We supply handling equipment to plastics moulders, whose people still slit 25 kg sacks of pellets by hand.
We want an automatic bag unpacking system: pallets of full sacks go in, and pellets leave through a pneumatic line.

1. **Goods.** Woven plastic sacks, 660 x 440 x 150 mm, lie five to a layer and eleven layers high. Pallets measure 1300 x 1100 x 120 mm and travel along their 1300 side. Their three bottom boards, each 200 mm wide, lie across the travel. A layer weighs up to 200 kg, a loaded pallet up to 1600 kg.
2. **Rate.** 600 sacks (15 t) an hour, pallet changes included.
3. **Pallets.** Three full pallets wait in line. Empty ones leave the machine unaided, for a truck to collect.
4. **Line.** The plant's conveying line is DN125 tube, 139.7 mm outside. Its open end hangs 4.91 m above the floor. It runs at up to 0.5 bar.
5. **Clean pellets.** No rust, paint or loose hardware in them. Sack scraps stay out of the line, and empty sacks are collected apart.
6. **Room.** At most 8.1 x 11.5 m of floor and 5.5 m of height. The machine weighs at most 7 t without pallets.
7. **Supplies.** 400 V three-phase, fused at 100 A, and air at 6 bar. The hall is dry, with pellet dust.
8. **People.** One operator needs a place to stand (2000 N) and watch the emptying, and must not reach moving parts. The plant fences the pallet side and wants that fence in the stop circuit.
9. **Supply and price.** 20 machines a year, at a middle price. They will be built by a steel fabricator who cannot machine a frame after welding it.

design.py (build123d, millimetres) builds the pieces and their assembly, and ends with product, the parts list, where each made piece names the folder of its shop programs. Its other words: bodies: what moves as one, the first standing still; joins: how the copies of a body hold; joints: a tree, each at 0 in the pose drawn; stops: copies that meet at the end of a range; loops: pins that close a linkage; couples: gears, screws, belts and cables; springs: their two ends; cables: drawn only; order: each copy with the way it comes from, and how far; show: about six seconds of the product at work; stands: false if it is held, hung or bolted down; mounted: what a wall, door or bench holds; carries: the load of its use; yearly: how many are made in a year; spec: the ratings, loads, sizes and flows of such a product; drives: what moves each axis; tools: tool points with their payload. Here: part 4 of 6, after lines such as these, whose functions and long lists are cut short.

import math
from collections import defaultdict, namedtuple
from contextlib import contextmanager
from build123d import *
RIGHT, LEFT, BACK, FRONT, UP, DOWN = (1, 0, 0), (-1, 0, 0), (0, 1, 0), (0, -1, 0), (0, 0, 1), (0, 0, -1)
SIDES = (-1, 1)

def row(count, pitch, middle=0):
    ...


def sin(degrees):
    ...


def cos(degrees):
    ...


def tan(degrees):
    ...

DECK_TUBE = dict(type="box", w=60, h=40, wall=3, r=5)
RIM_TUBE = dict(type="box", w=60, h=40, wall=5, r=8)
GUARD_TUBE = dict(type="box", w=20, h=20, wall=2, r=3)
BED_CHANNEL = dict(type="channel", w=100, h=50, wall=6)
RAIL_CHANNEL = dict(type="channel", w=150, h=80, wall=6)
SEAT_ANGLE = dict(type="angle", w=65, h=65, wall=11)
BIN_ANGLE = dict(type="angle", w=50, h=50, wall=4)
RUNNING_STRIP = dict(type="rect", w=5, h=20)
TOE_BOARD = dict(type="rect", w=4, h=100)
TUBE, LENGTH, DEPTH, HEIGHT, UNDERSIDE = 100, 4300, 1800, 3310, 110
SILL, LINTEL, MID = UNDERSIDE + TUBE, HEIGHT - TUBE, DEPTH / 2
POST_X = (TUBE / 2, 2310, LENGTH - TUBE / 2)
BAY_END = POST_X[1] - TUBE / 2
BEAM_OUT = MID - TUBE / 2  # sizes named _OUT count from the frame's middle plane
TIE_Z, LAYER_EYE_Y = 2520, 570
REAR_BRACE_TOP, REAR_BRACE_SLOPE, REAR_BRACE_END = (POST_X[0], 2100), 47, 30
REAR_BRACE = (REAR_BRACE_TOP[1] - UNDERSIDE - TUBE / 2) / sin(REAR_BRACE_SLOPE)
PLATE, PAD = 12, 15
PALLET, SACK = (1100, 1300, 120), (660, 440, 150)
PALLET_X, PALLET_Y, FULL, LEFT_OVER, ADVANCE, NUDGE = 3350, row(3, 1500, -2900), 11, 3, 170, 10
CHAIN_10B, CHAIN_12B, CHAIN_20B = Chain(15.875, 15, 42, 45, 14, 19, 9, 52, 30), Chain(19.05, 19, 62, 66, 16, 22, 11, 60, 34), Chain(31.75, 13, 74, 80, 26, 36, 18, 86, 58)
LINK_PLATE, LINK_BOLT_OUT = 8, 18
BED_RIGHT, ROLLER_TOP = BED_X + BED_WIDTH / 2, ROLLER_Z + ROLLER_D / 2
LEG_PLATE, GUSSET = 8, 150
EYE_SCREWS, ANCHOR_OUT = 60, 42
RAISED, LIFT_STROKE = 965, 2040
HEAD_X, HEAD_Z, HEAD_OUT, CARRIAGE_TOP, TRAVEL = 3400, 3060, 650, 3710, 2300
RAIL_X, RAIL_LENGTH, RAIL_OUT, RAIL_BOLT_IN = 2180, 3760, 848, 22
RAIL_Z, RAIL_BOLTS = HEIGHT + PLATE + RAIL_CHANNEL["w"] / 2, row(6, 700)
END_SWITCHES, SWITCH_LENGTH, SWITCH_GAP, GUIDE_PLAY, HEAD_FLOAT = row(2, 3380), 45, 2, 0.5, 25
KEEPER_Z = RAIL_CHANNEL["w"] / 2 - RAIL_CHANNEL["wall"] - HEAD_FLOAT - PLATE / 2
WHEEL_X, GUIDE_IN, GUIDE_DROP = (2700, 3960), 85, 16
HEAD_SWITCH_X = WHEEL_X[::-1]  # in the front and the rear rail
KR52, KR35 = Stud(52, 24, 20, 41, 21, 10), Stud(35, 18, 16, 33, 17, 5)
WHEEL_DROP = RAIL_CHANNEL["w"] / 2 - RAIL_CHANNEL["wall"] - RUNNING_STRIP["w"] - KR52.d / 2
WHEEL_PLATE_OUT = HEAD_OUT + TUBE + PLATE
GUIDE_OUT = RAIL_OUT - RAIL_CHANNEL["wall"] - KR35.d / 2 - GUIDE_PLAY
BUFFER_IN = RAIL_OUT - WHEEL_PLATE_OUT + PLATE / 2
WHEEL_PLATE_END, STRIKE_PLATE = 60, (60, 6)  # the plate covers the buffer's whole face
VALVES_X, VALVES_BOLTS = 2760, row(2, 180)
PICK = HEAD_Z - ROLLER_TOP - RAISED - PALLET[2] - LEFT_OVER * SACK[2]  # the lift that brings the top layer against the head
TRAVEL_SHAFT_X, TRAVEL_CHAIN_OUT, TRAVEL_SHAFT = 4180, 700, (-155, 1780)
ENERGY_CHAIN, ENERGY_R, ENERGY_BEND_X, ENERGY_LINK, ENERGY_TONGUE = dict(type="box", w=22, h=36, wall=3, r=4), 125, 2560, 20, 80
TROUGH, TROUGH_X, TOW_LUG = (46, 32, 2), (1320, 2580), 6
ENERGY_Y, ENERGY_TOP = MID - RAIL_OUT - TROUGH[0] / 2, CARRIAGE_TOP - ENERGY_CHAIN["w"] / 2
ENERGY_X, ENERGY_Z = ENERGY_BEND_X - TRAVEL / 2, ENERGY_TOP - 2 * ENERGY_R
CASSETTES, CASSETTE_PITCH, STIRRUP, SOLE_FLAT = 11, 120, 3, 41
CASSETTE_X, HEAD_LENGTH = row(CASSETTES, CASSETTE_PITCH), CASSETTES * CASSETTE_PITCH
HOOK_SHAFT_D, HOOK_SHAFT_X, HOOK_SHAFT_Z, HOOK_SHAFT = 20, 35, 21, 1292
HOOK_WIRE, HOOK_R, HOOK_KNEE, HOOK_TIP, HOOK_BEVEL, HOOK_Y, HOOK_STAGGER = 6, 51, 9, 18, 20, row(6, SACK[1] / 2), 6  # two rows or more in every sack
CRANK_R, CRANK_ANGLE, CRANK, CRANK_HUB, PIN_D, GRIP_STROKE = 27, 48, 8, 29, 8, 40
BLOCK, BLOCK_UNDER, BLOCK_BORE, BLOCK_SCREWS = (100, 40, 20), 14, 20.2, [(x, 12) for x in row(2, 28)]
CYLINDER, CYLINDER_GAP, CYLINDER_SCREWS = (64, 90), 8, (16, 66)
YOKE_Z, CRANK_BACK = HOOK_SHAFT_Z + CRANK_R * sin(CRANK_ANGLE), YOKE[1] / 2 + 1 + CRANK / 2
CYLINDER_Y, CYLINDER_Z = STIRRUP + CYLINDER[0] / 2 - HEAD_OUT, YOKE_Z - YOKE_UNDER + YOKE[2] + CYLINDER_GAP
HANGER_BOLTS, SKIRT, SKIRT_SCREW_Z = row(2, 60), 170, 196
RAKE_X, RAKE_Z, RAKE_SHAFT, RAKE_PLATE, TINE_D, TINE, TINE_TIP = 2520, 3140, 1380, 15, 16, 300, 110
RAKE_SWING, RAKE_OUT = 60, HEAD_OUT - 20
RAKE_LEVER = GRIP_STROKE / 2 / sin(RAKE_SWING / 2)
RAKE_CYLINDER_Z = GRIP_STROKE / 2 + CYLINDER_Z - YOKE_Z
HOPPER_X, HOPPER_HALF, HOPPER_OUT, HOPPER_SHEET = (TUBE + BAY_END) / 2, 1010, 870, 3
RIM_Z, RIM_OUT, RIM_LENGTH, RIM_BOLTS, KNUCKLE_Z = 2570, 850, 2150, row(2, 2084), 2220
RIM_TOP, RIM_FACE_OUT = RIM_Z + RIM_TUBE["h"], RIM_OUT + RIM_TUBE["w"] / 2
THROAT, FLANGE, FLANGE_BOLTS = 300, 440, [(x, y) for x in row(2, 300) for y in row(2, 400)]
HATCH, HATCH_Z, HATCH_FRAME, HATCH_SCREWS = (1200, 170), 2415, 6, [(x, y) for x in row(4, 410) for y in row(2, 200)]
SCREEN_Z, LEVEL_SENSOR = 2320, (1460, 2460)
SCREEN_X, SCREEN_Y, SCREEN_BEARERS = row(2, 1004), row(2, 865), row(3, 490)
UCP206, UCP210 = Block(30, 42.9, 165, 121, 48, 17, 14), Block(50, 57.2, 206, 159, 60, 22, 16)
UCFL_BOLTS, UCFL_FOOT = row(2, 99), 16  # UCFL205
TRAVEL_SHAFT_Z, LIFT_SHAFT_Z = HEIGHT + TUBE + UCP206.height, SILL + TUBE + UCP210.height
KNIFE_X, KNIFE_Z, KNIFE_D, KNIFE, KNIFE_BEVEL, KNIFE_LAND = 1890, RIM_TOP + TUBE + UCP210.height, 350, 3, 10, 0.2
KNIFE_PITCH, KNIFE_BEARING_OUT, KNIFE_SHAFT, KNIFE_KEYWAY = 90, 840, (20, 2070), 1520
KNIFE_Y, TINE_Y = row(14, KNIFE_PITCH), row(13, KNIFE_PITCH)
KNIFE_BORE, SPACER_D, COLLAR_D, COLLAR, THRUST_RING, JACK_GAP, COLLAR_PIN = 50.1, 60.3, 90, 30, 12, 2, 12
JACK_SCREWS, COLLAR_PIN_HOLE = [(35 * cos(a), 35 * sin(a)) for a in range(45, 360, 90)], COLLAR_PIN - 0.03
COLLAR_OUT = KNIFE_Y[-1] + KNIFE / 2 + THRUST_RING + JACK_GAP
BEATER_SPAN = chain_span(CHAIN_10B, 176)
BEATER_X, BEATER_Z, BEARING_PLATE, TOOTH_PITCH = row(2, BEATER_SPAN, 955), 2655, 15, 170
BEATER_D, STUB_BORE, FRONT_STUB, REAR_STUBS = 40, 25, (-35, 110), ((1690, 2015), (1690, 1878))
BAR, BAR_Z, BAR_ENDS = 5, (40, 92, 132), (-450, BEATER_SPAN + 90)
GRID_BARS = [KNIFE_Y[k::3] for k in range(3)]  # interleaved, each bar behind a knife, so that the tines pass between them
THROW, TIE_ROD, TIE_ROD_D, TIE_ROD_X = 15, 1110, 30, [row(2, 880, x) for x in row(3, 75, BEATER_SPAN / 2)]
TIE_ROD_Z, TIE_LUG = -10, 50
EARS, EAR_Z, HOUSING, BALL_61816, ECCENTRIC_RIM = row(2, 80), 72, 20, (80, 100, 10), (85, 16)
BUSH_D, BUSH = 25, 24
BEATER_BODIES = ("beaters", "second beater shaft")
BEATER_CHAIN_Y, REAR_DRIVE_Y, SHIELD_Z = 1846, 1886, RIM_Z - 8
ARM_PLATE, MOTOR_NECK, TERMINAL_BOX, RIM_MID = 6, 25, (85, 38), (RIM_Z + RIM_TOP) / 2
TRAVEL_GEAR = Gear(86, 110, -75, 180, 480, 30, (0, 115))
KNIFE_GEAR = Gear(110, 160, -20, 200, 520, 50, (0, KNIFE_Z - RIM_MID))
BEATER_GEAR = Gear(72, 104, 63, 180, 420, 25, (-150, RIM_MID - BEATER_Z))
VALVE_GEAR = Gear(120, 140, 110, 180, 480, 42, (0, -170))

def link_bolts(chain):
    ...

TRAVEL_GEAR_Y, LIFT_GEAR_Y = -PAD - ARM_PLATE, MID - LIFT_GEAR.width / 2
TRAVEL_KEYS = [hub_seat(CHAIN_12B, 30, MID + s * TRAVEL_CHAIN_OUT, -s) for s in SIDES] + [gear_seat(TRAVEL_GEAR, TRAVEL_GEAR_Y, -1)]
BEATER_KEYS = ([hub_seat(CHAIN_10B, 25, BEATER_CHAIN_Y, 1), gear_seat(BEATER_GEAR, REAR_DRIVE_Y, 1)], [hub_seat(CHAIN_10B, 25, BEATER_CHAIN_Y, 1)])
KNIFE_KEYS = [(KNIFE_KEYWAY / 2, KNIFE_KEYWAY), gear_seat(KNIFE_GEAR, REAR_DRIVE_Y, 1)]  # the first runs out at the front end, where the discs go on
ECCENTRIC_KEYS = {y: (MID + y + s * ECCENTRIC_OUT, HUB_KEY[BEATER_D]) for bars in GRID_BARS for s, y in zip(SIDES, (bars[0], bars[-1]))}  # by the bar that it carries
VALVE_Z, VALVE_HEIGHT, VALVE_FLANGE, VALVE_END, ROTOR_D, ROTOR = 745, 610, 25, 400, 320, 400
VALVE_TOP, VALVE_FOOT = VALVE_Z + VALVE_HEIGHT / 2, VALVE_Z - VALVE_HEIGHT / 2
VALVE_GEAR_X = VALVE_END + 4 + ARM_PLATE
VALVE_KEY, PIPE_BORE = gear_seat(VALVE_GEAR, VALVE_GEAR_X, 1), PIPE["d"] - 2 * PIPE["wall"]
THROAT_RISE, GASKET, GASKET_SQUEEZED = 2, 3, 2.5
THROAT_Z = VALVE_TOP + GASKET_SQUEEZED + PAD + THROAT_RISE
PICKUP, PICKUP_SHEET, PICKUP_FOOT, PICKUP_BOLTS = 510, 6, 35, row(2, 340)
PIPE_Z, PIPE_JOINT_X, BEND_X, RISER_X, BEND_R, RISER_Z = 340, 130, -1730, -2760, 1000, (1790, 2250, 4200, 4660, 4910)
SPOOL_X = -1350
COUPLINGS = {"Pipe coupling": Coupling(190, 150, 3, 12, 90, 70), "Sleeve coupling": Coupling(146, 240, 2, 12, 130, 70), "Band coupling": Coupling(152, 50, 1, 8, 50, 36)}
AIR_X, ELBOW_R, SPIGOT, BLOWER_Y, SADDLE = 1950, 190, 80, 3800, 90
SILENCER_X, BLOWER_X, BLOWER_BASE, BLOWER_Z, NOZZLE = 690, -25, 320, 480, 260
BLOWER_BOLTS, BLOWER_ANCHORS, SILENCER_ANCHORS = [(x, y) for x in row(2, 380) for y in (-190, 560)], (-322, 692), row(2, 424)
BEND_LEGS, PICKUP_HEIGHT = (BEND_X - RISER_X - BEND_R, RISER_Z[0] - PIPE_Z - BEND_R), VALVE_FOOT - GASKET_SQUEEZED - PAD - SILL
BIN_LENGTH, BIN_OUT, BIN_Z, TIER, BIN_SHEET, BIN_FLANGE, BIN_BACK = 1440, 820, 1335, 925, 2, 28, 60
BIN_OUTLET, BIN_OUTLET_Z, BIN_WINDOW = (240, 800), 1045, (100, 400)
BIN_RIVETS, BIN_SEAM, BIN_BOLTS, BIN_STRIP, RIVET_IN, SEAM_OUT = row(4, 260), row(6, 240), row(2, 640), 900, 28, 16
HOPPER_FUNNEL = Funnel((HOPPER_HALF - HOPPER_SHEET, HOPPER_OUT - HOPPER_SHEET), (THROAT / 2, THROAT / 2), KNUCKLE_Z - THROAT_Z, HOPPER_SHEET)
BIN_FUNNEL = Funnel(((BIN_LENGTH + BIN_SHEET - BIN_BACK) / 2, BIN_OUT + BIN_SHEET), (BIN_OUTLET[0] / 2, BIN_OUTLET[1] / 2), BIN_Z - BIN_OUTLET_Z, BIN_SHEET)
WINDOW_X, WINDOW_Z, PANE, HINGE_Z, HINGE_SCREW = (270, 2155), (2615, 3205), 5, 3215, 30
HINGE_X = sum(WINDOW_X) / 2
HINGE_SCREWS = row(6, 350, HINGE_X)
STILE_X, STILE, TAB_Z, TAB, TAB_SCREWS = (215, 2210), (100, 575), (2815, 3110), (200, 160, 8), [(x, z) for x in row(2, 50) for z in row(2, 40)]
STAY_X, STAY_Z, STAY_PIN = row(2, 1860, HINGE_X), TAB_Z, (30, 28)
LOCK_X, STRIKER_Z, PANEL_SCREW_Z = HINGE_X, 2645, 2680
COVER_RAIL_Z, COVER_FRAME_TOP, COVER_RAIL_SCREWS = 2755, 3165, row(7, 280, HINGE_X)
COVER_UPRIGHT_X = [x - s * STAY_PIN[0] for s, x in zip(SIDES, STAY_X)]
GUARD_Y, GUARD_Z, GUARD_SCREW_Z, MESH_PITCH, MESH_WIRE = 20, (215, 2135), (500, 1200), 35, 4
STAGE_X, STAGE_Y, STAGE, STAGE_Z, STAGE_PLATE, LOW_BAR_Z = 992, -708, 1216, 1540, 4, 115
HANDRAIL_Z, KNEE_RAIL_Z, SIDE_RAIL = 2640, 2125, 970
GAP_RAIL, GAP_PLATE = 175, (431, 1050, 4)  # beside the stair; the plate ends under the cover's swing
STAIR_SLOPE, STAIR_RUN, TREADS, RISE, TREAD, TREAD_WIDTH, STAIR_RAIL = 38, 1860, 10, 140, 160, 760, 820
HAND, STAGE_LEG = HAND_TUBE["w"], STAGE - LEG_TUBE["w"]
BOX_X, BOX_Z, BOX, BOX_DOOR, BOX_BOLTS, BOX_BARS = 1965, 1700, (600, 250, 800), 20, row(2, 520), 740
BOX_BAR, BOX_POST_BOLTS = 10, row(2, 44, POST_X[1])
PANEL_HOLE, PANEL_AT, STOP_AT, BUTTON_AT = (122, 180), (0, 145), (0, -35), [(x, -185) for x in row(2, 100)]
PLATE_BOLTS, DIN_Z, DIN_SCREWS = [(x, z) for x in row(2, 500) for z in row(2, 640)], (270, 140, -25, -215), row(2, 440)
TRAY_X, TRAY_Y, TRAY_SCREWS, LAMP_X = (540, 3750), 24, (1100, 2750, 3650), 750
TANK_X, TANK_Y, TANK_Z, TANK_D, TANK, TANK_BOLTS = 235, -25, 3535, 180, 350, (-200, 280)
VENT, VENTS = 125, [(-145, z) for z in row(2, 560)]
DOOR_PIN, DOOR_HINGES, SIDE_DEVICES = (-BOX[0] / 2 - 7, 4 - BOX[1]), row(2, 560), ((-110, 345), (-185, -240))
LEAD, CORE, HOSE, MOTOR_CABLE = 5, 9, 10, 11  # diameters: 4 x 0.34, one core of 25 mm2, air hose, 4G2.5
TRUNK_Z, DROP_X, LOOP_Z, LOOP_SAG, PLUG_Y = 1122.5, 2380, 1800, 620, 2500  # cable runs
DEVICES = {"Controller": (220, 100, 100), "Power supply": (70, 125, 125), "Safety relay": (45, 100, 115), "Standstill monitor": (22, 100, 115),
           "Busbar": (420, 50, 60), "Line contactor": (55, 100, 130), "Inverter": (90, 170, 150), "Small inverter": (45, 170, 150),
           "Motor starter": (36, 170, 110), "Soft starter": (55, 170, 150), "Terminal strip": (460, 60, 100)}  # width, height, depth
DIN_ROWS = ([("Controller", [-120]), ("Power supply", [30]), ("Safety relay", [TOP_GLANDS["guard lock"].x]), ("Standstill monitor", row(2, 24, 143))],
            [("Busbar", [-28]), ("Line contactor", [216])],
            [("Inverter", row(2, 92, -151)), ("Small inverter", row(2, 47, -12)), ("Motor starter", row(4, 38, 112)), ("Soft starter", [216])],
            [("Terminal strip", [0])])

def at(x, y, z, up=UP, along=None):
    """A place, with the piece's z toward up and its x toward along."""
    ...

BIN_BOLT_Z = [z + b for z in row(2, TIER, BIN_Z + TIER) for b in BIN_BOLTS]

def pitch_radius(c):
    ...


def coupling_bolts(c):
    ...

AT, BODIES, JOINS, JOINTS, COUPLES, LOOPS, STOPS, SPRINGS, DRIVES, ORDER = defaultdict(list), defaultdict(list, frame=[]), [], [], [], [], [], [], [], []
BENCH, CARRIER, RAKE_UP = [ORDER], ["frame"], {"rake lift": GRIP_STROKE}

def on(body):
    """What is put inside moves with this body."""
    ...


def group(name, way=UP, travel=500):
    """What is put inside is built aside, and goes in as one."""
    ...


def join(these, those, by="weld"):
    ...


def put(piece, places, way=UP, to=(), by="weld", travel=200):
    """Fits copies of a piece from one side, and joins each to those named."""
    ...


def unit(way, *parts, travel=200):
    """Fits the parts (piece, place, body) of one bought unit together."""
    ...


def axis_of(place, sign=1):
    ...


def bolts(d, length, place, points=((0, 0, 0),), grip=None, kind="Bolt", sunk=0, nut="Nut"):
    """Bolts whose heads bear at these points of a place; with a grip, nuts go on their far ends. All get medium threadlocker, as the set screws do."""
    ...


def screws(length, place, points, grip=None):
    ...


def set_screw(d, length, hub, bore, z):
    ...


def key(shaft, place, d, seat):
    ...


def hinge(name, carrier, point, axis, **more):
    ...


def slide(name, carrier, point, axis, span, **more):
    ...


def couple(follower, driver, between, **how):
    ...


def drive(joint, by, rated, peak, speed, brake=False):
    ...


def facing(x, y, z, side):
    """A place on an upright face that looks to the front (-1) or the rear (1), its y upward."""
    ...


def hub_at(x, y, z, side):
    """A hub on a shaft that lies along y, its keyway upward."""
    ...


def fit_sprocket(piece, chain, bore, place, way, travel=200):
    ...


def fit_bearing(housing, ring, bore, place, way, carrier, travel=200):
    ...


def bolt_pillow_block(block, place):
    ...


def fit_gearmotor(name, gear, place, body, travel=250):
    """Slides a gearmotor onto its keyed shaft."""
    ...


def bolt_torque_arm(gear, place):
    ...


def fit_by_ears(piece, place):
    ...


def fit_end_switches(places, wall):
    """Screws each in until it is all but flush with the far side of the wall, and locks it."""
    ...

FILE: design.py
def build_cassette(number, x):
    base, body = Pos(x, MID, HEAD_Z), f"gripper {number}"
    crank_y, cylinder_place = CYLINDER_Y + CRANK_BACK, base * at(0, CYLINDER_Y, CYLINDER_Z)
    with group(f"cassette {number}", DOWN, 700):
        put("Stirrup", base)
        with group(f"hook set {number}", UP, 700):
            for s, hand in zip(SIDES, ("left", "right")):
                place = base * at(s * HOOK_SHAFT_X, 0, HOOK_SHAFT_Z, UP, (-s, 0, 0))
                crank_place = base * at(s * HOOK_SHAFT_X, crank_y, HOOK_SHAFT_Z, FRONT, (-s * cos(CRANK_ANGLE), 0, sin(CRANK_ANGLE)))
                pin_place, hooks = crank_place * Pos(CRANK_R, 0, -CRANK / 2), f"{hand} hooks {number}"
                with on(hooks), group(hooks, UP, 100):
                    shaft = put("Hook shaft", place)
                    crank = put("Crank", crank_place, FRONT, shaft, travel=70)
                    put("Hook", [place * at(0, y + HOOK_STAGGER, 0, FRONT) for y in HOOK_Y], UP, shaft, travel=40)
                    put("Dowel 8x16", pin_place, FRONT, crank, "press", 20)
                hinge(hooks, "carriage", place.position, (0, -s, 0))
                LOOPS.append({"between": [body, hooks], "type": "slot", "at": tuple((pin_place * Pos(0, 0, 12)).position), "axis": BACK, "along": RIGHT})
            with on(body):
                put("Yoke", base * at(0, CYLINDER_Y, YOKE_Z), FRONT, travel=60)
            for s in SIDES:
                put("Bearing block", base * facing(0, s * (HEAD_OUT - STIRRUP), HOOK_SHAFT_Z, s), (0, s, 0), travel=30)
        for s in SIDES:
            bolts(6, 20, base * facing(0, s * HEAD_OUT, HOOK_SHAFT_Z, s), [(u, v, 0) for u, v in BLOCK_SCREWS])
        by = unit(UP, ("Cylinder", cylinder_place), ("Piston rod", cylinder_place, body), travel=600)
        bolts(8, 12, base * facing(0, -HEAD_OUT, CYLINDER_Z, -1), [(0, z, 0) for z in CYLINDER_SCREWS])
    slide(body, "carriage", cylinder_place.position, DOWN, [0, GRIP_STROKE])
    drive(body, by, 1060, 1178, 80)


def build_rake():
    """A cylinder and yoke like the grippers' hold the rake down to sweep, and swing it up over the knife shaft, the deck and the way back."""
    base = Pos(RAKE_X, MID - RAKE_OUT + RAKE_PLATE + CYLINDER[0] / 2, RAKE_Z)
    lever_place, cylinder_place = base * at(0, CRANK_BACK, 0, FRONT, (cos(RAKE_SWING / 2), 0, sin(RAKE_SWING / 2))), base * at(RAKE_LEVER, 0, RAKE_CYLINDER_Z)
    pin_place = lever_place * Pos(RAKE_LEVER, 0, -CRANK / 2)
    with on("rake"), group("rake", LEFT):
        shaft, tines = put("Rake shaft", at(RAKE_X, MID, RAKE_Z)), [at(RAKE_X, MID + y, RAKE_Z + 12 - TINE) for y in TINE_Y]
        put("Tine", tines, DOWN, shaft, travel=40)
        put("Dowel 8x16", pin_place, FRONT, put("Rake lever", lever_place, FRONT, shaft), "press", 20)
        put("Tine tip", tines, DOWN, travel=20)
    with on("rake lift"):
        put("Yoke", base * at(RAKE_LEVER, 0, GRIP_STROKE / 2), [(0, -10, 0), (0, 0, 600)])
    by = unit(UP, ("Cylinder", cylinder_place), ("Piston rod", cylinder_place, "rake lift"), travel=600)
    bolts(8, 25, facing(RAKE_X + RAKE_LEVER, MID - RAKE_OUT, RAKE_Z + RAKE_CYLINDER_Z, -1), [(0, z, 0) for z in CYLINDER_SCREWS])
    for s in SIDES:
        place = facing(RAKE_X, MID + s * RAKE_OUT, RAKE_Z, s)
        with on("rake"):
            fit_bearing("Flange bearing", "Flange bearing ring", 25, place, (0, s, 0), "carriage", 70)
        bolts(14, 30, place, [(0, y, UCFL_FOOT) for y in UCFL_BOLTS])
    hinge("rake", "carriage", (RAKE_X, MID, RAKE_Z), BACK)
    slide("rake lift", "carriage", cylinder_place.position, DOWN, [0, GRIP_STROKE])
    LOOPS.append({"between": ["rake lift", "rake"], "type": "slot", "at": tuple((pin_place * Pos(0, 0, 12)).position), "axis": BACK, "along": RIGHT})
    drive("rake lift", by, 1060, 1178, 80)


def build_carriage():
    beam_z, tow = CARRIAGE_TOP - TUBE / 2, at(ENERGY_BEND_X - ENERGY_LINK - ENERGY_TONGUE / 2, ENERGY_Y, CARRIAGE_TOP)
    trough_floor = ENERGY_Z - ENERGY_CHAIN["w"] / 2
    link_places = [at(HEAD_X, MID + s * TRAVEL_CHAIN_OUT, TRAVEL_SHAFT_Z + CHAIN_12B.outer) for s in SIDES]
    slide("carriage", "frame", (HEAD_X, MID, RAIL_Z), LEFT, [0, TRAVEL], after=RAKE_UP)
    with group("carriage in its rails", UP, 1000):
        with on("carriage"):
            sides = put("Carriage side", facing(HEAD_X, MID - HEAD_OUT - TUBE / 2, beam_z, -1))
            ends = put("Carriage end", [at(x, MID, beam_z) for x in row(2, HEAD_LENGTH + TUBE, HEAD_X)], BACK, sides)
            sides = sides + put("Carriage side", facing(HEAD_X, MID + HEAD_OUT + TUBE / 2, beam_z, 1), BACK, ends)
            put("Rake plate", [at(RAKE_X, MID + s * (RAKE_OUT - RAKE_PLATE / 2), RAKE_Z) for s in SIDES], DOWN, ends[:1])
            put("Tow lug", tow, UP, sides[:1])
            for s, side, link_place in zip(SIDES, sides, link_places):
                put("Carriage anchor", link_place * Pos(0, 0, LINK_PLATE), DOWN, [side])
                for t, x, piece in zip(SIDES, WHEEL_X, ("Left wheel plate", "Right wheel plate")):
                    put("Carriage cap", at(HEAD_X + t * (HEAD_LENGTH / 2 + TUBE), MID + s * (HEAD_OUT + TUBE / 2), beam_z, (t, 0, 0)), (t, 0, 0), [side])
                    plate = put(piece, at(x, MID + s * (WHEEL_PLATE_OUT - PLATE / 2), RAIL_Z, UP, (-t, 0, 0)), (0, s, 0), [side])
                    put("Guide lug", at(x - t * GUIDE_IN, MID + s * GUIDE_OUT, RAIL_Z - GUIDE_DROP, UP, (0, s, 0)), (0, s, 0), plate)
                    put("Keeper", at(x, MID + s * WHEEL_PLATE_OUT, RAIL_Z + KEEPER_Z, UP, (0, s, 0)), (0, s, 0), plate)
                    put("Strike plate", at(x + t * WHEEL_PLATE_END, MID + s * (RAIL_OUT - BUFFER_IN), RAIL_Z, (t, 0, 0)), (t, 0, 0), plate)
            for k, x in enumerate(CASSETTE_X):
                build_cassette(k + 1, HEAD_X + x)
                for s in SIDES:
                    bolts(8, 12, facing(HEAD_X + x, MID + s * (HEAD_OUT - STIRRUP), beam_z, -s), [(u, 0, 0) for u in HANGER_BOLTS])
            for s in SIDES:
                put("Skirt", at(HEAD_X, MID + s * HEAD_OUT, HEAD_Z, UP, (-s, 0, 0)), (0, s, 0))
                screws(12, facing(HEAD_X, MID + s * (HEAD_OUT + 1.5), HEAD_Z + SKIRT_SCREW_Z, s), [(x, 0, 0) for x in CASSETTE_X[::5]], STIRRUP + 1.5)
            build_rake()
            place = facing(VALVES_X, MID - WHEEL_PLATE_OUT, beam_z, -1)
            put("Valve terminal", place, FRONT)
            bolts(6, 16, place, [(x, 0, 6) for x in VALVES_BOLTS], kind="Screw")
        for k, s in enumerate(SIDES):
            for t, x in zip(SIDES, WHEEL_X):
                rollers = [("Wheel", facing(x, MID + s * WHEEL_PLATE_OUT, RAIL_Z - WHEEL_DROP, s), "Wheel", KR52)]
                rollers.append(("Guide roller", at(x - t * GUIDE_IN, MID + s * GUIDE_OUT, RAIL_Z - GUIDE_DROP + PLATE / 2), "Guide", KR35))
                for piece, place, kind, size in rollers:
                    body = f"{piece.lower()} {len(AT[piece]) + 1}"
                    with on("carriage"):
                        tyre = unit(axis_of(place), (kind + " stud", place), (piece, place, body), travel=50)[1]
                        put(kind + " spacer", place * at(0, 0, -PLATE, DOWN), axis_of(place, -1), travel=35)
                        put(f"Nut M{size.stud}x1.5", place * at(0, 0, -PLATE - size.spacer, DOWN), axis_of(place, -1), travel=25)
                    hinge(body, "carriage", place.position, axis_of(place))
                    if piece == "Wheel":
                        couple(body, "carriage", [tyre, f"Running strip-{k + 1}"], friction=True)
            with group(f"carriage rail {k + 1}", (0, s, 0), 200):
                place = facing(RAIL_X, MID + s * RAIL_OUT, RAIL_Z, -s)
                rail = put("Carriage rail", place)
                if s < 0:
                    put("Chain trough", at(0, ENERGY_Y, trough_floor - TROUGH[2]), FRONT, rail)
                put("Running strip", place * Pos(0, -WHEEL_DROP - (KR52.d + RUNNING_STRIP["w"]) / 2, RAIL_CHANNEL["h"] - RUNNING_STRIP["h"] / 2), (0, -s, 0), rail)
                for t in SIDES:
                    end = place * at(t * RAIL_LENGTH / 2, 0, BUFFER_IN, (t, 0, 0), UP)
                    put("Rail end", end, axis_of(end), rail)
                    put("Buffer", end * at(0, 0, 0, DOWN), axis_of(end, -1))
    bolts(10, 16, at(RAIL_X, MID, HEIGHT + PLATE + RAIL_CHANNEL["wall"]), [(x, s * (RAIL_OUT - RAIL_BOLT_IN), 0) for s in SIDES for x in RAIL_BOLTS], sunk=RAIL_CHANNEL["w"])
    fit_end_switches([facing(RAIL_X + x, MID - RAIL_OUT, RAIL_Z, -1) for x in END_SWITCHES], RAIL_CHANNEL["wall"])
    for s, x in zip(SIDES, HEAD_SWITCH_X):
        fit_end_switches([facing(x, MID + s * RAIL_OUT, RAIL_Z + KEEPER_Z, s)], RAIL_CHANNEL["wall"])
    unit(FRONT, ("Energy chain end", at(ENERGY_BEND_X, ENERGY_Y, ENERGY_TOP, FRONT, LEFT), "carriage"))
    put("Energy chain", at(ENERGY_X, ENERGY_Y, ENERGY_Z, FRONT), [(0, 0, 40), (0, -200, 0)])
    tongue = [(x, 0, ENERGY_CHAIN["wall"]) for x in row(2, EYE_SCREWS)]
    screws(12, at(ENERGY_X - ENERGY_TONGUE / 2, ENERGY_Y, trough_floor), tongue, ENERGY_CHAIN["wall"] + TROUGH[2])
    with on("carriage"):
        screws(10, tow * at(0, 0, 0, DOWN), tongue)

    x, z = TRAVEL_SHAFT_X, TRAVEL_SHAFT_Z
    shaft_place, gear_place = at(x, 0, z, UP, BACK), at(x, TRAVEL_GEAR_Y, z, FRONT, LEFT)
    blocks = [facing(x, MID + s * BEAM_OUT, z, -s) for s in SIDES]
    with on("travel shaft"), group("travel shaft", RIGHT, 300):
        shaft, wheels = put("Travel shaft", shaft_place), []
        for s, seat, block in zip(SIDES, TRAVEL_KEYS, blocks):
            key(shaft, shaft_place, 30, seat)
            wheels += fit_sprocket("Travel sprocket", CHAIN_12B, 30, hub_at(x, MID + s * TRAVEL_CHAIN_OUT, z, -s), (0, s, 0), 400)
            fit_bearing("Small pillow block", "Small pillow ring", 30, block, (0, s, 0), "frame", 250)
        key(shaft, shaft_place, 30, TRAVEL_KEYS[2])
    for block in blocks:
        bolt_pillow_block(UCP206, block)
    by = fit_gearmotor("Travel", TRAVEL_GEAR, gear_place, "travel shaft")
    bolt_torque_arm(TRAVEL_GEAR, gear_place)
    hinge("travel shaft", "frame", (x, MID, z), BACK)
    drive("carriage", by, 2200, 3500, 560, brake=True)
    for k, (s, wheel, link_place) in enumerate(zip(SIDES, wheels, link_places)):
        place, body, half = facing(POST_X[0], MID + s * TRAVEL_CHAIN_OUT, z, s), f"travel idler {k + 1}", CHAIN_12B.width / 2 + 2
        far_wheel = unit((0, s, 0), ("Travel idler ring", place), ("Travel idler", place, body))[1]
        bolts(16, 60, place, [(0, 0, half)], 2 * half + PLATE)
        chain = put("Travel chain", facing(POST_X[0], MID + s * TRAVEL_CHAIN_OUT, z, -1), "threaded")[0]
        with on("carriage"):
            link = put("Travel link", link_place, "threaded")
            bolts(8, 20, link_place * at(0, 0, 0, DOWN), [(0, y, 0) for y in link_bolts(CHAIN_12B)])
        hinge(body, "frame", place.position, BACK)
        if k == 0:
            couple("travel shaft", "carriage", [wheel, *link], belt=chain, ratio=-math.degrees(1 / pitch_radius(CHAIN_12B)))
        couple(body, "travel shaft", [far_wheel, wheel], belt=chain)


def fit_funnel(pieces, funnel, centre, walls):
    """Welds four slopes under the walls (front, rear, left, right), and to each other at the corners."""
    slopes = []
    for (x, y, _), wall in zip((FRONT, BACK, LEFT, RIGHT), walls):
        k = abs(x)
        throat, run = funnel.throat[1 - k], funnel.top[1 - k] - funnel.throat[1 - k]
        place = Pos(centre) * at(x * throat, y * throat, 0, tuple(Vector(x * funnel.rise, y * funnel.rise, -run).normalized()), (-y, x, 0))
        slopes += put(pieces[k], place, DOWN, [wall] + slopes[:2 * k])
    return slopes


def grid_throw(k):
    """Where a grid's eccentrics point: the three stand a third of a turn apart."""
    return cos(90 + 120 * k), 0, sin(90 + 120 * k)


def grid_base(k):
    return Pos(Vector(BEATER_X[0], MID, BEATER_Z) + Vector(grid_throw(k)) * THROW)


def housing_places(second):
    """Grid, bar, side and place of the six housings on one shaft, the innermost first; each stands outside an outer bar of its grid."""
    outer = sorted(((k, y, s) for k, bars in enumerate(GRID_BARS) for s, y in zip(SIDES, (bars[0], bars[-1]))), key=lambda entry: abs(entry[1]))
    return [(k, y, s, grid_base(k) * facing(BEATER_SPAN * second, y + s * (BAR + (BUSH if second else HOUSING)) / 2, 0, s)) for k, y, s in outer]


def build_beater_shaft(second, place):
    with on(BEATER_BODIES[second]), group(f"beater shaft {second + 1}", [(60, 0, 0), (0, 0, 400)]):
        shaft = put("Beater shaft", place)
        put("Front stub", place, FRONT, shaft)
        stub = put("Chain stub" if second else "Drive stub", place, BACK, shaft)
        for k, y, s, seat in housing_places(second):
            grid, out, ring = f"grid {k + 1}", (0, s, 0), seat * Pos(0, 0, (HOUSING - BALL_61816[2]) / 2)
            eccentric = at(*(seat * Pos(0, 0, HOUSING / 2)).position, (0, -s, 0), grid_throw(k))
            key(shaft, place, BEATER_D, ECCENTRIC_KEYS[y])
            with group(f"eccentric {len(AT['Eccentric']) + 1}", out, 800):
                with on(grid):
                    housing = put("Eccentric housing", seat)
                    if second:
                        put("Link bush", seat * Pos(0, EAR_Z, 0), out, housing, "press", 30)
                outer, inner = unit(out, ("Eccentric bearing outer", ring, grid), ("Eccentric bearing inner", ring))
                join([outer], housing, "press")
                put("Eccentric", eccentric, out, [inner], "press", 30)
            set_screw(8, 10, eccentric * at(-THROW, 0, 0, UP, BACK), BEATER_D, -ECCENTRIC_RIM[1] / 2)
    return stub


def fit_grids():
    """Each grid is bolted fast to its housings on the first shaft. Those on the second carry it as links on elastic bushes, which take up errors of length and phase."""
    with group("beater grids", [(0, 0, 350), (260, 0, 0), (0, 0, 600)]):  # TIG welded in one jig, as they are nested
        rods = {}
        for n, y in enumerate(KNIFE_Y):
            k = n % len(GRID_BARS)
            with on(f"grid {k + 1}"):
                beater = put(("Beater bar", "Second beater bar", "Third beater bar")[k], grid_base(k) * Pos(0, y, 0), BACK, rods.get(k, ()), travel=TIE_ROD)
                if k not in rods:
                    rods[k] = put("Tie rod", [grid_base(k) * Pos(x, (y + GRID_BARS[k][-1]) / 2, TIE_ROD_Z) for x in TIE_ROD_X[k]], BACK, beater)
    for k, _, _, seat in housing_places(False):
        with on(f"grid {k + 1}"):
            bolts(12, 40, seat, [(x, EAR_Z, HOUSING / 2) for x in EARS], HOUSING + BAR, nut="Stainless nut")
    for k, _, _, seat in housing_places(True):
        with on(f"grid {k + 1}"):
            bolts(12, 45, seat, [(0, EAR_Z, BUSH / 2)], BUSH + BAR, nut="Stainless nut")
    for k in rods:
        hinge(f"grid {k + 1}", BEATER_BODIES[0], grid_base(k).position, BACK)
        LOOPS.append({"between": [f"grid {k + 1}", BEATER_BODIES[1]], "at": tuple((grid_base(k) * Pos(BEATER_SPAN, 0, 0)).position), "axis": BACK})


def fit_knife_collar(s):
    out, place = (0, s, 0), hub_at(KNIFE_X, MID + s * COLLAR_OUT, KNIFE_Z, s)
    put("Thrust ring", place * Pos(0, 0, -JACK_GAP - THRUST_RING), out, travel=600)
    collar = put("Shaft collar", place, out, travel=600)
    pin = place * at(0, -COLLAR_D / 2, COLLAR / 2, BACK)
    put("Dowel 12x90", pin, axis_of(pin), collar, "press", 100)
    put("Set screw M8x30", [place * Pos(x, y, COLLAR - JACK_GAP) for x, y in JACK_SCREWS], out, travel=40)


def build_hopper():
    bearings = [(body, facing(x, MID + s * (RIM_FACE_OUT + BEARING_PLATE), BEATER_Z, s)) for body, x in zip(BEATER_BODIES, BEATER_X) for s in SIDES]
    blocks = [facing(KNIFE_X, MID + s * KNIFE_BEARING_OUT, KNIFE_Z, s) for s in SIDES]
    shaft_places, knife_place = [at(x, 0, BEATER_Z, UP, BACK) for x in BEATER_X], at(KNIFE_X, 0, KNIFE_Z, UP, BACK)
    knife_gear, beater_gear = at(KNIFE_X, REAR_DRIVE_Y, KNIFE_Z, BACK, RIGHT), facing(BEATER_X[0], REAR_DRIVE_Y, BEATER_Z, 1)
    with group("hopper", [(0, 0, 5), (0, 2200, 0)]):  # TIG welded
        front = put("Hopper front", facing(HOPPER_X, MID - HOPPER_OUT, KNUCKLE_Z, -1))
        ends = put("Hopper end", [at(HOPPER_X + s * HOPPER_HALF, MID, KNUCKLE_Z, (s, 0, 0), (0, s, 0)) for s in SIDES], UP, front)
        back = put("Hopper back", facing(HOPPER_X, MID + HOPPER_OUT, KNUCKLE_Z, 1), BACK, ends)
        slopes = fit_funnel(("Hopper side slope", "Hopper end slope"), HOPPER_FUNNEL, (HOPPER_X, MID, THROAT_Z), front + back + ends)
        put("Outlet flange", at(HOPPER_X, MID, VALVE_TOP + GASKET_SQUEEZED), DOWN, slopes)
        ledges = [put("Screen ledge", at(HOPPER_X + s * (HOPPER_HALF - HOPPER_SHEET), MID, SCREEN_Z, DOWN, (0, -s, 0)), UP, [end], travel=400)[0] for s, end in zip(SIDES, ends)]
        bearers = put("Screen bearer", [at(HOPPER_X + x, MID, SCREEN_Z - DECK_TUBE["h"] / 2, UP, BACK) for x in SCREEN_BEARERS], UP, front + back, travel=400)
        for s, wall in zip(SIDES, front + back):
            rim = put("Hopper rim", at(HOPPER_X, MID + s * RIM_OUT, RIM_MID), UP, [wall] + ends)
            put("Rim sleeve", [at(HOPPER_X + x, MID + s * RIM_OUT, RIM_MID) for x in RIM_BOLTS], UP, rim)
            put("Bearing plate", [at(x, MID + s * (RIM_FACE_OUT + BEARING_PLATE / 2), BEATER_Z) for x in BEATER_X], (0, s, 0), rim)
            put("Knife riser", at(KNIFE_X, MID + s * KNIFE_BEARING_OUT, RIM_TOP + TUBE / 2), UP, rim)
        hatch = facing(HOPPER_X, MID + HOPPER_OUT, HATCH_Z, 1)
        put("Hatch frame", hatch, BACK, back)
        put("Chain shield", at(sum(BEATER_X) / 2, MID + HOPPER_OUT, SHIELD_Z), BACK, back)
        put("Torque post", [place * at(*gear.eye, -ARM_PLATE, DOWN) for place, gear in ((knife_gear, KNIFE_GEAR), (beater_gear, BEATER_GEAR))], BACK, rim)
        place = facing(LEVEL_SENSOR[0], MID - HOPPER_OUT, LEVEL_SENSOR[1], -1)
        put("Level sensor", place, FRONT)
        put("Sensor nut", place * at(0, 0, -HOPPER_SHEET, DOWN), BACK, travel=40)
        for y in SCREEN_Y:
            for k, x in enumerate(SCREEN_X):
                put("Scrap screen", at(HOPPER_X + x, MID + y, SCREEN_Z), [(0, 0, 30), (-x, 0, 0), (0, 2000, 0)], [ledges[k], *bearers[k:k + 2]], "rests")
        put("Hatch", hatch * Pos(0, 0, HATCH_FRAME), BACK)
        bolts(6, 8, hatch, [(x, y, HATCH_FRAME + 2) for x, y in HATCH_SCREWS])

        shafts = [build_beater_shaft(second, place) for second, place in enumerate(shaft_places)]
        for body, place in bearings:
            with on(body):
                fit_bearing("Flange bearing", "Flange bearing ring", 25, place, axis_of(place), "frame", 250)
            bolts(14, 30, place, [(0, y, UCFL_FOOT) for y in UCFL_BOLTS])

        with on("knives"), group("knife shaft"):
            shaft = put("Knife shaft", knife_place)
            fit_knife_collar(1)
            for y in KNIFE_Y:
                put("Knife disc", hub_at(KNIFE_X, MID - y + KNIFE / 2, KNIFE_Z, -1), FRONT, travel=MID - y)
                if y < KNIFE_Y[-1]:
                    put("Knife spacer", hub_at(KNIFE_X, MID - y - KNIFE / 2, KNIFE_Z, -1), FRONT, travel=MID - y)
            fit_knife_collar(-1)
            for block in blocks:
                fit_bearing("Knife pillow block", "Knife pillow ring", 50, block, axis_of(block), "frame", 400)
            key(shaft, knife_place, 50, KNIFE_KEYS[1])
        for block in blocks:
            bolt_pillow_block(UCP210, block)
    bolts(12, 65, at(HOPPER_X, MID, RIM_TOP), [(x, s * RIM_OUT, 0) for s in SIDES for x in RIM_BOLTS], RIM_TUBE["h"] + SEAT_ANGLE["wall"])  # the shims that level it on the valve are left out
    fit_grids()
    brace = at(REAR_BRACE_TOP[0], DEPTH, REAR_BRACE_TOP[1], BACK, (cos(REAR_BRACE_SLOPE), 0, -sin(REAR_BRACE_SLOPE)))
    put("Rear brace", brace * Pos(-REAR_BRACE_END, 0, 0), BACK)
    bolts(10, 16, brace, [(x, 0, BED_CHANNEL["wall"]) for x in (0, REAR_BRACE)])
    put("Rear panel", at(0, DEPTH, WINDOW_Z[0]), UP, travel=800)
    screws(8, at(0, DEPTH + 2, 0, BACK), [(x, -HINGE_Z - HINGE_SCREW, 0) for x in HINGE_SCREWS] + [(x, -PANEL_SCREW_Z, 0) for x in POST_X[:2]])

    wheels = []
    for body, x, shaft, place, seats in zip(BEATER_BODIES, BEATER_X, shafts, shaft_places, BEATER_KEYS):
        with on(body):
            key(shaft, place, 25, seats[0])
            wheels += fit_sprocket("Small sprocket", CHAIN_10B, 25, hub_at(x, BEATER_CHAIN_Y, BEATER_Z, 1), BACK)
            for seat in seats[1:]:
                key(shaft, place, 25, seat)
        hinge(body, "frame", (x, MID, BEATER_Z), FRONT)
    fit_by_ears("Chain tensioner", at(sum(BEATER_X) / 2, BEATER_CHAIN_Y, SHIELD_Z))
    couple(BEATER_BODIES[1], BEATER_BODIES[0], wheels[::-1], ratio=1, belt=put("Beater chain", facing(BEATER_X[0], BEATER_CHAIN_Y, BEATER_Z, -1), "threaded")[0])
    drive("beaters", fit_gearmotor("Beater", BEATER_GEAR, beater_gear, "beaters"), 45, 90, 1680)
    bolt_torque_arm(BEATER_GEAR, beater_gear)
    hinge("knives", "frame", (KNIFE_X, MID, KNIFE_Z), FRONT)
    drive("knives", fit_gearmotor("Knife", KNIFE_GEAR, knife_gear, "knives"), 56, 120, 2100, brake=True)
    bolt_torque_arm(KNIFE_GEAR, knife_gear)


def build_valve():
    place = at(HOPPER_X, MID, VALVE_Z)
    with group("pickup box"):
        trough = put("Pickup trough", at(HOPPER_X, MID, SILL))
        ends = []
        for s, stub in zip(SIDES, ("Outlet stub", "Air stub")):
            ends += put("Pickup end", at(HOPPER_X + s * PICKUP / 2, MID, SILL, UP, (s, 0, 0)), (s, 0, 0), trough)
            put(stub, at(HOPPER_X + s * PICKUP / 2, MID, PIPE_Z, (s, 0, 0)), (s, 0, 0), ends[-1:])
        put("Pickup flange", at(HOPPER_X, MID, SILL + PICKUP_HEIGHT), UP, trough + ends)
    bolts(8, 16, at(HOPPER_X, MID, SILL + PICKUP_SHEET), [(x, y, 0) for x in row(2, PICKUP + 2 * PICKUP_FOOT) for y in PICKUP_BOLTS])
    put("Valve gasket", at(HOPPER_X, MID, VALVE_FOOT - GASKET_SQUEEZED))
    rotor = unit(UP, ("Rotary valve", place), ("Valve rotor", place, "valve"))[1:]
    put("Valve gasket", at(HOPPER_X, MID, VALVE_TOP))
    bolts(12, 40, at(HOPPER_X, MID, VALVE_FOOT + VALVE_FLANGE), [(x, y, 0) for x, y in FLANGE_BOLTS])
    with on("valve"):
        key(rotor, place, VALVE_GEAR.bore, VALVE_KEY)
    gear_place = place * at(VALVE_GEAR_X, 0, 0, RIGHT)
    hinge("valve", "frame", place.position, RIGHT)
    drive("valve", fit_gearmotor("Valve", VALVE_GEAR, gear_place, "valve"), 420, 700, 140)
    bolt_torque_arm(VALVE_GEAR, gear_place)


def fit_coupling(name, place, pipe):
    """Pushes a coupling, with its bolts in it, onto the end of a pipe."""
    c = COUPLINGS[name]
    with group(f"{name.lower()} {len(AT[name]) + 1}", axis_of(place), c.length):
        band = put(name, place)
        bolts(c.thread, c.bolt, place * at(c.grip / 2, 0, 0, RIGHT), [(y, z, 0) for y, z in coupling_bolts(c)], c.grip)
    join(band, pipe, "clamp")
    return band


def build_pipes():
    line = [("Band coupling", pipe, at(x, MID, PIPE_Z, LEFT, UP), None) for pipe, x in (("Outlet pipe", PIPE_JOINT_X), ("Pipe spool", SPOOL_X))]
    line += [("Band coupling", "Long bend", at(BEND_X, MID, PIPE_Z, LEFT), at(BEND_X, MID, PIPE_Z, BACK, LEFT))]
    risers = (("Sleeve coupling", "Short pipe", 20), ("Pipe coupling", "Riser pipe", 60), ("Pipe coupling", "Short pipe", 180), ("Sleeve coupling", "Top pipe", -20))
    line += [(name, pipe, at(RISER_X, MID, z) * Rot(0, 0, turn), None) for (name, pipe, turn), z in zip(risers, RISER_Z)]
    last = ["Outlet stub-1"]
    for name, pipe, place, pipe_place in line:
        last = put(pipe, pipe_place or place, axis_of(place), fit_coupling(name, place, last), "clamp")

    place = at(AIR_X - ELBOW_R - SPIGOT, MID, PIPE_Z, RIGHT, UP)
    band = fit_coupling("Band coupling", place, ["Air stub-1"])
    with group("air line", [(180, 0, 0), (0, 1500, 0)]):
        spigot = put("Elbow spigot", place)
        elbow = put("Elbow", at(AIR_X - ELBOW_R, MID, PIPE_Z), RIGHT, spigot)
        main = put("Air main", at(AIR_X, MID + ELBOW_R, PIPE_Z, BACK), BACK, elbow)
        saddle = put("Pipe saddle", at(AIR_X, BLOWER_Y - 2 * ELBOW_R, PIPE_Z), DOWN, main)
        put("Pipe leg", at(AIR_X, BLOWER_Y - 2 * ELBOW_R, 0), DOWN, saddle)
        elbow = put("Elbow", at(AIR_X, BLOWER_Y - ELBOW_R, PIPE_Z, UP, BACK), BACK, main)
        last = put("Silencer pipe", at(AIR_X - ELBOW_R, BLOWER_Y, PIPE_Z, LEFT), LEFT, elbow)
    join(spigot, band, "clamp")
    last = put("Silencer", at(SILENCER_X, BLOWER_Y, 0), LEFT, fit_coupling("Band coupling", at(SILENCER_X + NOZZLE, BLOWER_Y, PIPE_Z, LEFT), last), "clamp")
    band = fit_coupling("Band coupling", at(SILENCER_X - NOZZLE, BLOWER_Y, BLOWER_Z, LEFT), last)
    with group("blower set", LEFT):
        put("Blower base", at(BLOWER_X, BLOWER_Y, 0))
        blower = put("Blower", at(BLOWER_X, BLOWER_Y, BLOWER_Z))
        bolts(12, 50, at(BLOWER_X, BLOWER_Y, BLOWER_BASE + 25), [(x, y, 0) for x, y in BLOWER_BOLTS], 25 + LEG_PLATE)
        place = at(BLOWER_X, BLOWER_Y, BLOWER_Z + NOZZLE)
        put("Intake filter", place, UP, fit_coupling("Band coupling", place, blower), "clamp")
    join(blower, band, "clamp")

def build_bin():
    wall, seam_z = BIN_ANGLE["wall"], BIN_Z + TIER
    with group("bin", LEFT):
        for name, z in zip(("lower", "upper"), row(2, TIER, seam_z)):
            with group(name + " bin tier"):
                end_place, places = at(-BIN_LENGTH, MID, z, LEFT, FRONT), [facing(-BIN_LENGTH / 2, MID + s * BIN_OUT, z, s) for s in SIDES]
                end = put("Bin end", end_place)
                sides = [put("Bin window side" if (name, s) == ("upper", -1) else "Bin side", place, (0, s, 0))[0] for s, place in zip(SIDES, places)]
                if name == "lower":
                    back = put("Bin back", at(-BIN_BACK, MID, BIN_Z), RIGHT, sides)
                    centre = (-(BIN_LENGTH + BIN_SHEET + BIN_BACK) / 2, MID, BIN_OUTLET_Z)
                    put("Bin outlet", Pos(centre) * Pos(0, 0, -THROAT_RISE), DOWN, fit_funnel(("Bin side slope", "Bin end slope"), BIN_FUNNEL, centre, sides + end + back))
                for s, place in zip(SIDES, places):
                    put("Bin corner", at(-BIN_LENGTH - wall, MID + s * (BIN_OUT + wall), z, RIGHT, (0, 0, s)), LEFT)
                    put("Bin hanger", at(0, MID + s * BIN_OUT, z, LEFT, (0, 0, s)), (0, s, 0))
                    put("Rivet", [place * Pos(x, y, wall) for x in row(2, BIN_LENGTH - 2 * RIVET_IN) for y in BIN_RIVETS], (0, s, 0), travel=20)
                put("Rivet", [end_place * Pos(x, y, wall) for x in row(2, 2 * (BIN_OUT - RIVET_IN)) for y in BIN_RIVETS], LEFT, travel=20)
        put("Sight glass", places[0] * at(0, 0, -BIN_SHEET, DOWN), BACK, sides[:1], "glue")  # glazing silicone
        bolts(6, 12, at(-BIN_LENGTH / 2, MID, seam_z + BIN_SHEET), [(x, s * (BIN_OUT + SEAM_OUT), 0) for s in SIDES for x in BIN_SEAM], 2 * BIN_SHEET)
    bolts(8, 12, at(-wall, MID, 0, LEFT, FRONT), [(s * BEAM_OUT, z, 0) for s in SIDES for z in BIN_BOLT_Z])


def build_covers():
    for x in STILE_X:
        place = facing(x, -TAB[2], WINDOW_Z[0], -1)
        put("Stile", place, FRONT)
        bolts(8, 12, place, [(u, z + v - WINDOW_Z[0], 4) for z in TAB_Z for u, v in TAB_SCREWS])
    lock = fit_by_ears("Guard lock", at(LOCK_X, MID - RIM_OUT, RIM_TOP))
    with on("cover"), group("clear cover", FRONT):
        rail = put("Cover rail", at(HINGE_X, -HAND / 2, COVER_RAIL_Z))
        put("Cover upright", [at(x, -HAND / 2, COVER_RAIL_Z) for x in COVER_UPRIGHT_X], UP, rail)
        put("Clear cover", at(0, 0, WINDOW_Z[0]), BACK)
        screws(10, facing(0, PANE, COVER_RAIL_Z, 1), [(-x, 0, 0) for x in COVER_RAIL_SCREWS])
        unit(FRONT, ("Fixed hinge leaf", at(HINGE_X, -4, HINGE_Z), "frame"), ("Moving hinge leaf", at(HINGE_X, -4, HINGE_Z)))
        screws(16, facing(0, -2, HINGE_Z - HINGE_SCREW, -1), [(x, 0, 0) for x in HINGE_SCREWS], 2 + PANE)
        armature = put("Lock armature", facing(LOCK_X, PANE, STRIKER_Z, 1), BACK)
        screws(10, facing(LOCK_X, 0, STRIKER_Z, -1), [(x, 0, 0) for x in row(2, EYE_SCREWS)])
    screws(8, facing(0, -2, HINGE_Z + HINGE_SCREW, -1), [(x, 0, 0) for x in HINGE_SCREWS])
    for s, x in zip(SIDES, STAY_X):
        fixed, moving = at(x + s * STAY_PIN[0], 0, STAY_Z[0], BACK, (0, 0, -s)), at(x - s * STAY_PIN[0], PANE, STAY_Z[1], BACK, (0, 0, s))
        low, high = ((place * Pos(0, *STAY_PIN)).position for place in (fixed, moving))
        spring = unit([(0, 120, 0), (0, 0, 70), (0, 230, 0), (0, 0, 1000)], ("Gas spring", at(*low, tuple((high - low).normalized()))), ("Stay bracket", fixed), ("Stay bracket", moving, "cover"))[0]
        screws(10, fixed, [(u, 0, 4) for u in row(2, EYE_SCREWS)])
        with on("cover"):
            screws(16, moving, [(u, 0, 4) for u in row(2, EYE_SCREWS)])
        SPRINGS.append({"copy": spring, "from": ["frame", tuple(low)], "to": ["cover", tuple(high)]})
    hinge("cover", "frame", (HINGE_X, -4, HINGE_Z), LEFT, range=[0, 120])  # open, the springs are 443 long and give 48 Nm against 40; shut, 296 long and past centre
    STOPS.append({"joint": "cover", "at": 0, "between": armature + lock})

    size = GUARD_TUBE["w"]
    span = (BAY_END - TUBE - size) / 2
    with group("mesh guard", FRONT):
        rails = put("Guard rail", at(HOPPER_X, GUARD_Y, GUARD_Z[0] + size / 2))
        uprights = put("Guard upright", [at(x, GUARD_Y, GUARD_Z[0]) for x in row(3, span, HOPPER_X)], UP, rails)
        rails = rails + put("Guard rail", at(HOPPER_X, GUARD_Y, GUARD_Z[1] - size / 2), UP, uprights)
        put("Guard mesh", [facing(x, GUARD_Y + size / 2, sum(GUARD_Z) / 2, 1) for x in row(2, span, HOPPER_X)], BACK, rails)
    for s in SIDES:
        bolts(6, 30, at(HOPPER_X + s * (span - size / 2), GUARD_Y, 0, (-s, 0, 0), UP), [(z, 0, 0) for z in GUARD_SCREW_Z])


def fit_panel_device(piece, place):
    put(piece, place, axis_of(place), travel=60)
    put("Main switch body" if piece == "Main switch" else "Panel nut", place * at(0, 0, -2, DOWN), axis_of(place, -1), travel=50)


def build_controls():
    box = Pos(BOX_X, -BOX_BAR, BOX_Z)
    for z in row(2, BOX_BARS, BOX_Z):
        put("Box bar", at(BOX_X, -BOX_BAR / 2, z), FRONT)
        bolts(8, 20, facing(0, -BOX_BAR, z, -1), [(x, 0, 0) for x in BOX_POST_BOLTS])
    case = put("Control box", box, FRONT)
    bolts(8, 12, box * facing(0, -2, 0, -1), [(x, z, 0) for x in BOX_BOLTS for z in row(2, BOX_BARS)])
    plate = box * facing(0, -17, 0, -1)
    with group("mounting plate", FRONT):
        put("Mounting plate", plate)
        for z, devices in zip(DIN_Z, DIN_ROWS):
            place = plate * Pos(0, z, 3)
            rail = put("Din rail", place, FRONT)
            screws(10, place, [(x, 0, 1) for x in DIN_SCREWS], 4)
            for piece, xs in devices:
                put(piece, [place * Pos(x, 0, 0) for x in xs], FRONT, rail, "snap")
    bolts(8, 12, plate, [(x, y, 3) for x, y in PLATE_BOLTS])
    for piece, (y, z) in zip(("Beacon", "Main switch"), SIDE_DEVICES):
        fit_panel_device(piece, box * at(-BOX[0] / 2, y, z, LEFT))
    for piece, (y, z) in zip(("Filter fan", "Exhaust filter"), VENTS):
        put(piece, box * at(BOX[0] / 2, y, z, RIGHT), RIGHT, case, "snap")
    face = box * facing(0, -BOX[1], 0, -1)
    with on("door"), group("control box door", [(0, 0, 42), (0, -300, 0)]):
        door = put("Control box door", box)
        put("Touch panel", face * Pos(PANEL_AT), FRONT, door, "snap")
        for piece, spot in zip(("Stop button", "Off button", "Start button"), (STOP_AT, *BUTTON_AT)):
            fit_panel_device(piece, face * Pos(spot))
    hinge("door", "frame", (box * Pos(DOOR_PIN)).position, DOWN, range=[0, 90], holds_by=case + door)  # by the enclosure's own lock

    fit_by_ears("Photocell", at(POST_X[1] + TUBE / 2, TUBE / 2, RIM_Z, RIGHT, DOWN))  # sees a sack that drops between stack and hopper
    fit_by_ears("Photocell", at(POST_X[1], LAYER_EYE_Y, TIE_Z + TUBE / 2, UP, FRONT))  # finds the stack's top, from where the lift counts on, and creeps until the head lifts
    fit_by_ears("Cable clamp", at(POST_X[1] + TUBE / 2, TUBE / 2, LOOP_Z, RIGHT))
    put("Cable tray", at(TRAY_X[0], TRAY_Y, HEIGHT), FRONT)
    screws(8, at(0, TRAY_Y, HEIGHT + 1), [(x, 0, 0) for x in TRAY_SCREWS])
    fit_by_ears("Pole lamp", at(LAMP_X, TRAY_Y, HEIGHT + 1))
    with group("air receiver", FRONT):
        put("Air receiver", at(TANK_X, TANK_Y, TANK_Z))
        put("Air service unit", at(TANK_X + TANK / 2 + 8, TANK_Y, TANK_Z), RIGHT)
    screws(10, at(TANK_X, TRAY_Y, HEIGHT + 5), [(x, 0, 0) for x in TANK_BOLTS])


def build_platform():
    xs, ys, bar_z = row(2, STAGE_LEG, STAGE_X), row(2, STAGE_LEG, STAGE_Y), STAGE_Z - STAGE_PLATE - DECK_TUBE["w"] / 2
    out, head_x, uphill = (STAGE - DECK_TUBE["h"]) / 2, STAGE_X - STAGE / 2, (cos(STAIR_SLOPE), 0, sin(STAIR_SLOPE))
    foot_x, stair_y = head_x - STAIR_RUN, STAGE_Y - out

    def nosing(x):
        return STAGE_Z - (head_x - x) * tan(STAIR_SLOPE)

    with group("platform", FRONT):  # MAG welded
        legs, top_bars = [], []
        for s, x in zip(SIDES, xs):
            if s > 0:
                spans = [put("Platform bar", [facing(STAGE_X, STAGE_Y + t * out, z, -1) for z in (LOW_BAR_Z, bar_z)], RIGHT, [leg]) for t, leg in zip(SIDES, legs)]
            legs += put("Platform leg", at(x, ys[0], 0), (s, 0, 0), spans[0] if s > 0 else ())
            bars = put("Platform bar", [at(STAGE_X + s * out, STAGE_Y, z, RIGHT) for z in (LOW_BAR_Z, bar_z)], (s, 0, 0), legs[-1:])
            legs += put("Platform leg", at(x, ys[1], 0), (s, 0, 0), bars + (spans[1] if s > 0 else []))
            top_bars.append(bars[1])
        joists = put("Platform joist", [facing(STAGE_X, y, bar_z, -1) for y in row(2, 400, STAGE_Y)], UP, top_bars)
        deck = put("Platform deck", at(STAGE_X, STAGE_Y, STAGE_Z), UP, top_bars + joists + [span[1] for span in spans] + legs)
        rail_end, toe_z = ys[0] + SIDE_RAIL, STAGE_Z + TOE_BOARD["h"] / 2
        gap_y = rail_end - GAP_RAIL
        posts = put("Rail post", [at(x, y, STAGE_Z) for x, y in ((xs[0], ys[0]), (xs[1], ys[0]), (xs[1], rail_end), (xs[0], gap_y), (xs[0], rail_end))], UP, deck)
        heights = (KNEE_RAIL_Z, HANDRAIL_Z - HAND / 2)
        put("Front handrail", [at(STAGE_X, ys[0], z) for z in heights], FRONT, posts[:2])
        put("Side handrail", [at(xs[1], ys[0], z) for z in heights], RIGHT, posts[1:3])
        put("Gap handrail", at(xs[0], gap_y, heights[1]), LEFT, posts[3:])
        put("Gap plate", at(xs[0] - HAND / 2 - GAP_PLATE[2], gap_y - HAND / 2, STAGE_Z), LEFT, deck + posts[3:])
        toe = put("Toe board", at(xs[0] - HAND / 2, ys[0] - (HAND + TOE_BOARD["w"]) / 2, toe_z), FRONT, deck + posts[:2])
        put("Toe board", at(xs[1] + (HAND + TOE_BOARD["w"]) / 2, ys[0] - HAND / 2, toe_z, UP, BACK), RIGHT, deck + posts[1:3] + toe)

        stringers, gauge = [], TREAD_WIDTH + DECK_TUBE["h"]
        for y, support in ((stair_y, legs[0]), (stair_y + gauge, top_bars[0])):
            stringers += put("Stringer", at(foot_x, y, nosing(foot_x) - DECK_TUBE["w"] / 2 / cos(STAIR_SLOPE), FRONT, uphill), LEFT, [support])
        put("Tread", [at(head_x - k * RISE / tan(STAIR_SLOPE), stair_y + gauge / 2, STAGE_Z - k * RISE) for k in range(1, TREADS + 1)], LEFT, stringers, travel=100)
        put("Stair foot", at(foot_x - HAND / 2, stair_y + gauge, 0), LEFT, stringers[1:])
        posts = put("Newel", at(foot_x - HAND / 2, stair_y, 0, FRONT, UP), LEFT, stringers[:1])
        posts = posts + put("Baluster", [at(x, stair_y, nosing(x), FRONT, UP) for x in (head_x - HAND / 2 - k * STAIR_RUN / 3 for k in range(3))], UP, stringers[:1])
        put("Stair handrail", at(foot_x - HAND, stair_y, nosing(foot_x - HAND) + STAIR_RAIL + HAND / 2 / cos(STAIR_SLOPE), FRONT, uphill), UP, posts)


def load_pallets():
    loads = [(y, ROLLER_TOP, FULL, first, "frame") for y, first in zip(PALLET_Y, (0, 0, 1))] + [(MID, ROLLER_TOP + RAISED, LEFT_OVER - 1, 1, "lift")]
    for number, (y, z, layers, first, carrier) in enumerate(loads):
        body = f"pallet {number + 1}"
        with on(body), group(body, UP, 100):
            under = put("Pallet", at(PALLET_X, y, z))
            for k in range(layers):
                under = put("Sack layer", at(PALLET_X, y, z + PALLET[2] + k * SACK[2]) * Rot(0, 0, 180 * (k + first)), UP, under, "rests")
        slide(body, carrier, (PALLET_X, y, z), BACK, [0, ADVANCE], loose=True)
    top = at(PALLET_X, MID, HEAD_Z - PICK - SACK[2]) * Rot(0, 0, 180 * LEFT_OVER)
    with on("top layer"):
        put("Sack layer", top)
    slide("top layer", "carriage", top.position, UP, [0, PICK], loose=True)


# ---------------------------------------------------------------- cables and hoses

CABLES, EARTH, CONTROL = [], "green plastic", "blue plastic"
STARTERS = [(piece, k + 1) for piece, xs in DIN_ROWS[2] for k in range(len(xs))]


def cable(d, *way, finish="black rubber", radius=None, body="frame"):
    """A cable through these corners, each rounded; a body's name among them takes over the corners that follow."""
    corners = []
    for item in way:
        if isinstance(item, str):
            body = item
        else:
            corners.append((body, Vector(item)))
    through, last = [], len(corners) - 2
    for k, ((first, a), (second, b)) in enumerate(zip(corners, corners[1:])):
        heading, length = (b - a).normalized(), (b - a).length
        reach = min(radius or 5 * d, length * (0.95 if k in (0, last) else 0.49))
        for body, point in ((first, a + heading * reach * (k > 0)), (second, b - heading * reach * (k < last))):
            through.append([body, [round(v, 1) for v in point], [round(v, 3) for v in heading]])
    CABLES.append({"d": d, "finish": finish, "through": through})


def spot(piece, point, number=1):
    return tuple((AT[piece][number - 1] * Pos(point)).position)


def motor_terminal(name, g, number=1, side=-1):
    return spot(f"{name} gearmotor", (g.half + MOTOR_NECK + TERMINAL_BOX[0], g.offset + math.copysign(g.motor / 2 + 20, g.offset), g.width / 2 + side * 50), number)


def clamp_of(device, side, number=1, x=0, out=25):
    """A terminal on the top (1) or the bottom (-1) of a module."""
    return spot(device, (x, side * DEVICES[device][1] / 2, out), number)


def jumper(a, b, d=LEAD, finish=CONTROL):
    top = max(a[2], b[2]) + 4.5 * d
    cable(d, a, (*a[:2], top), (*b[:2], top), b, finish=finish)


def dropper(d, device, end, finish="black rubber"):
    """Straight down from the underside of a module."""
    cable(d, (*end[:2], clamp_of(device, -1)[2]), end, finish=finish)
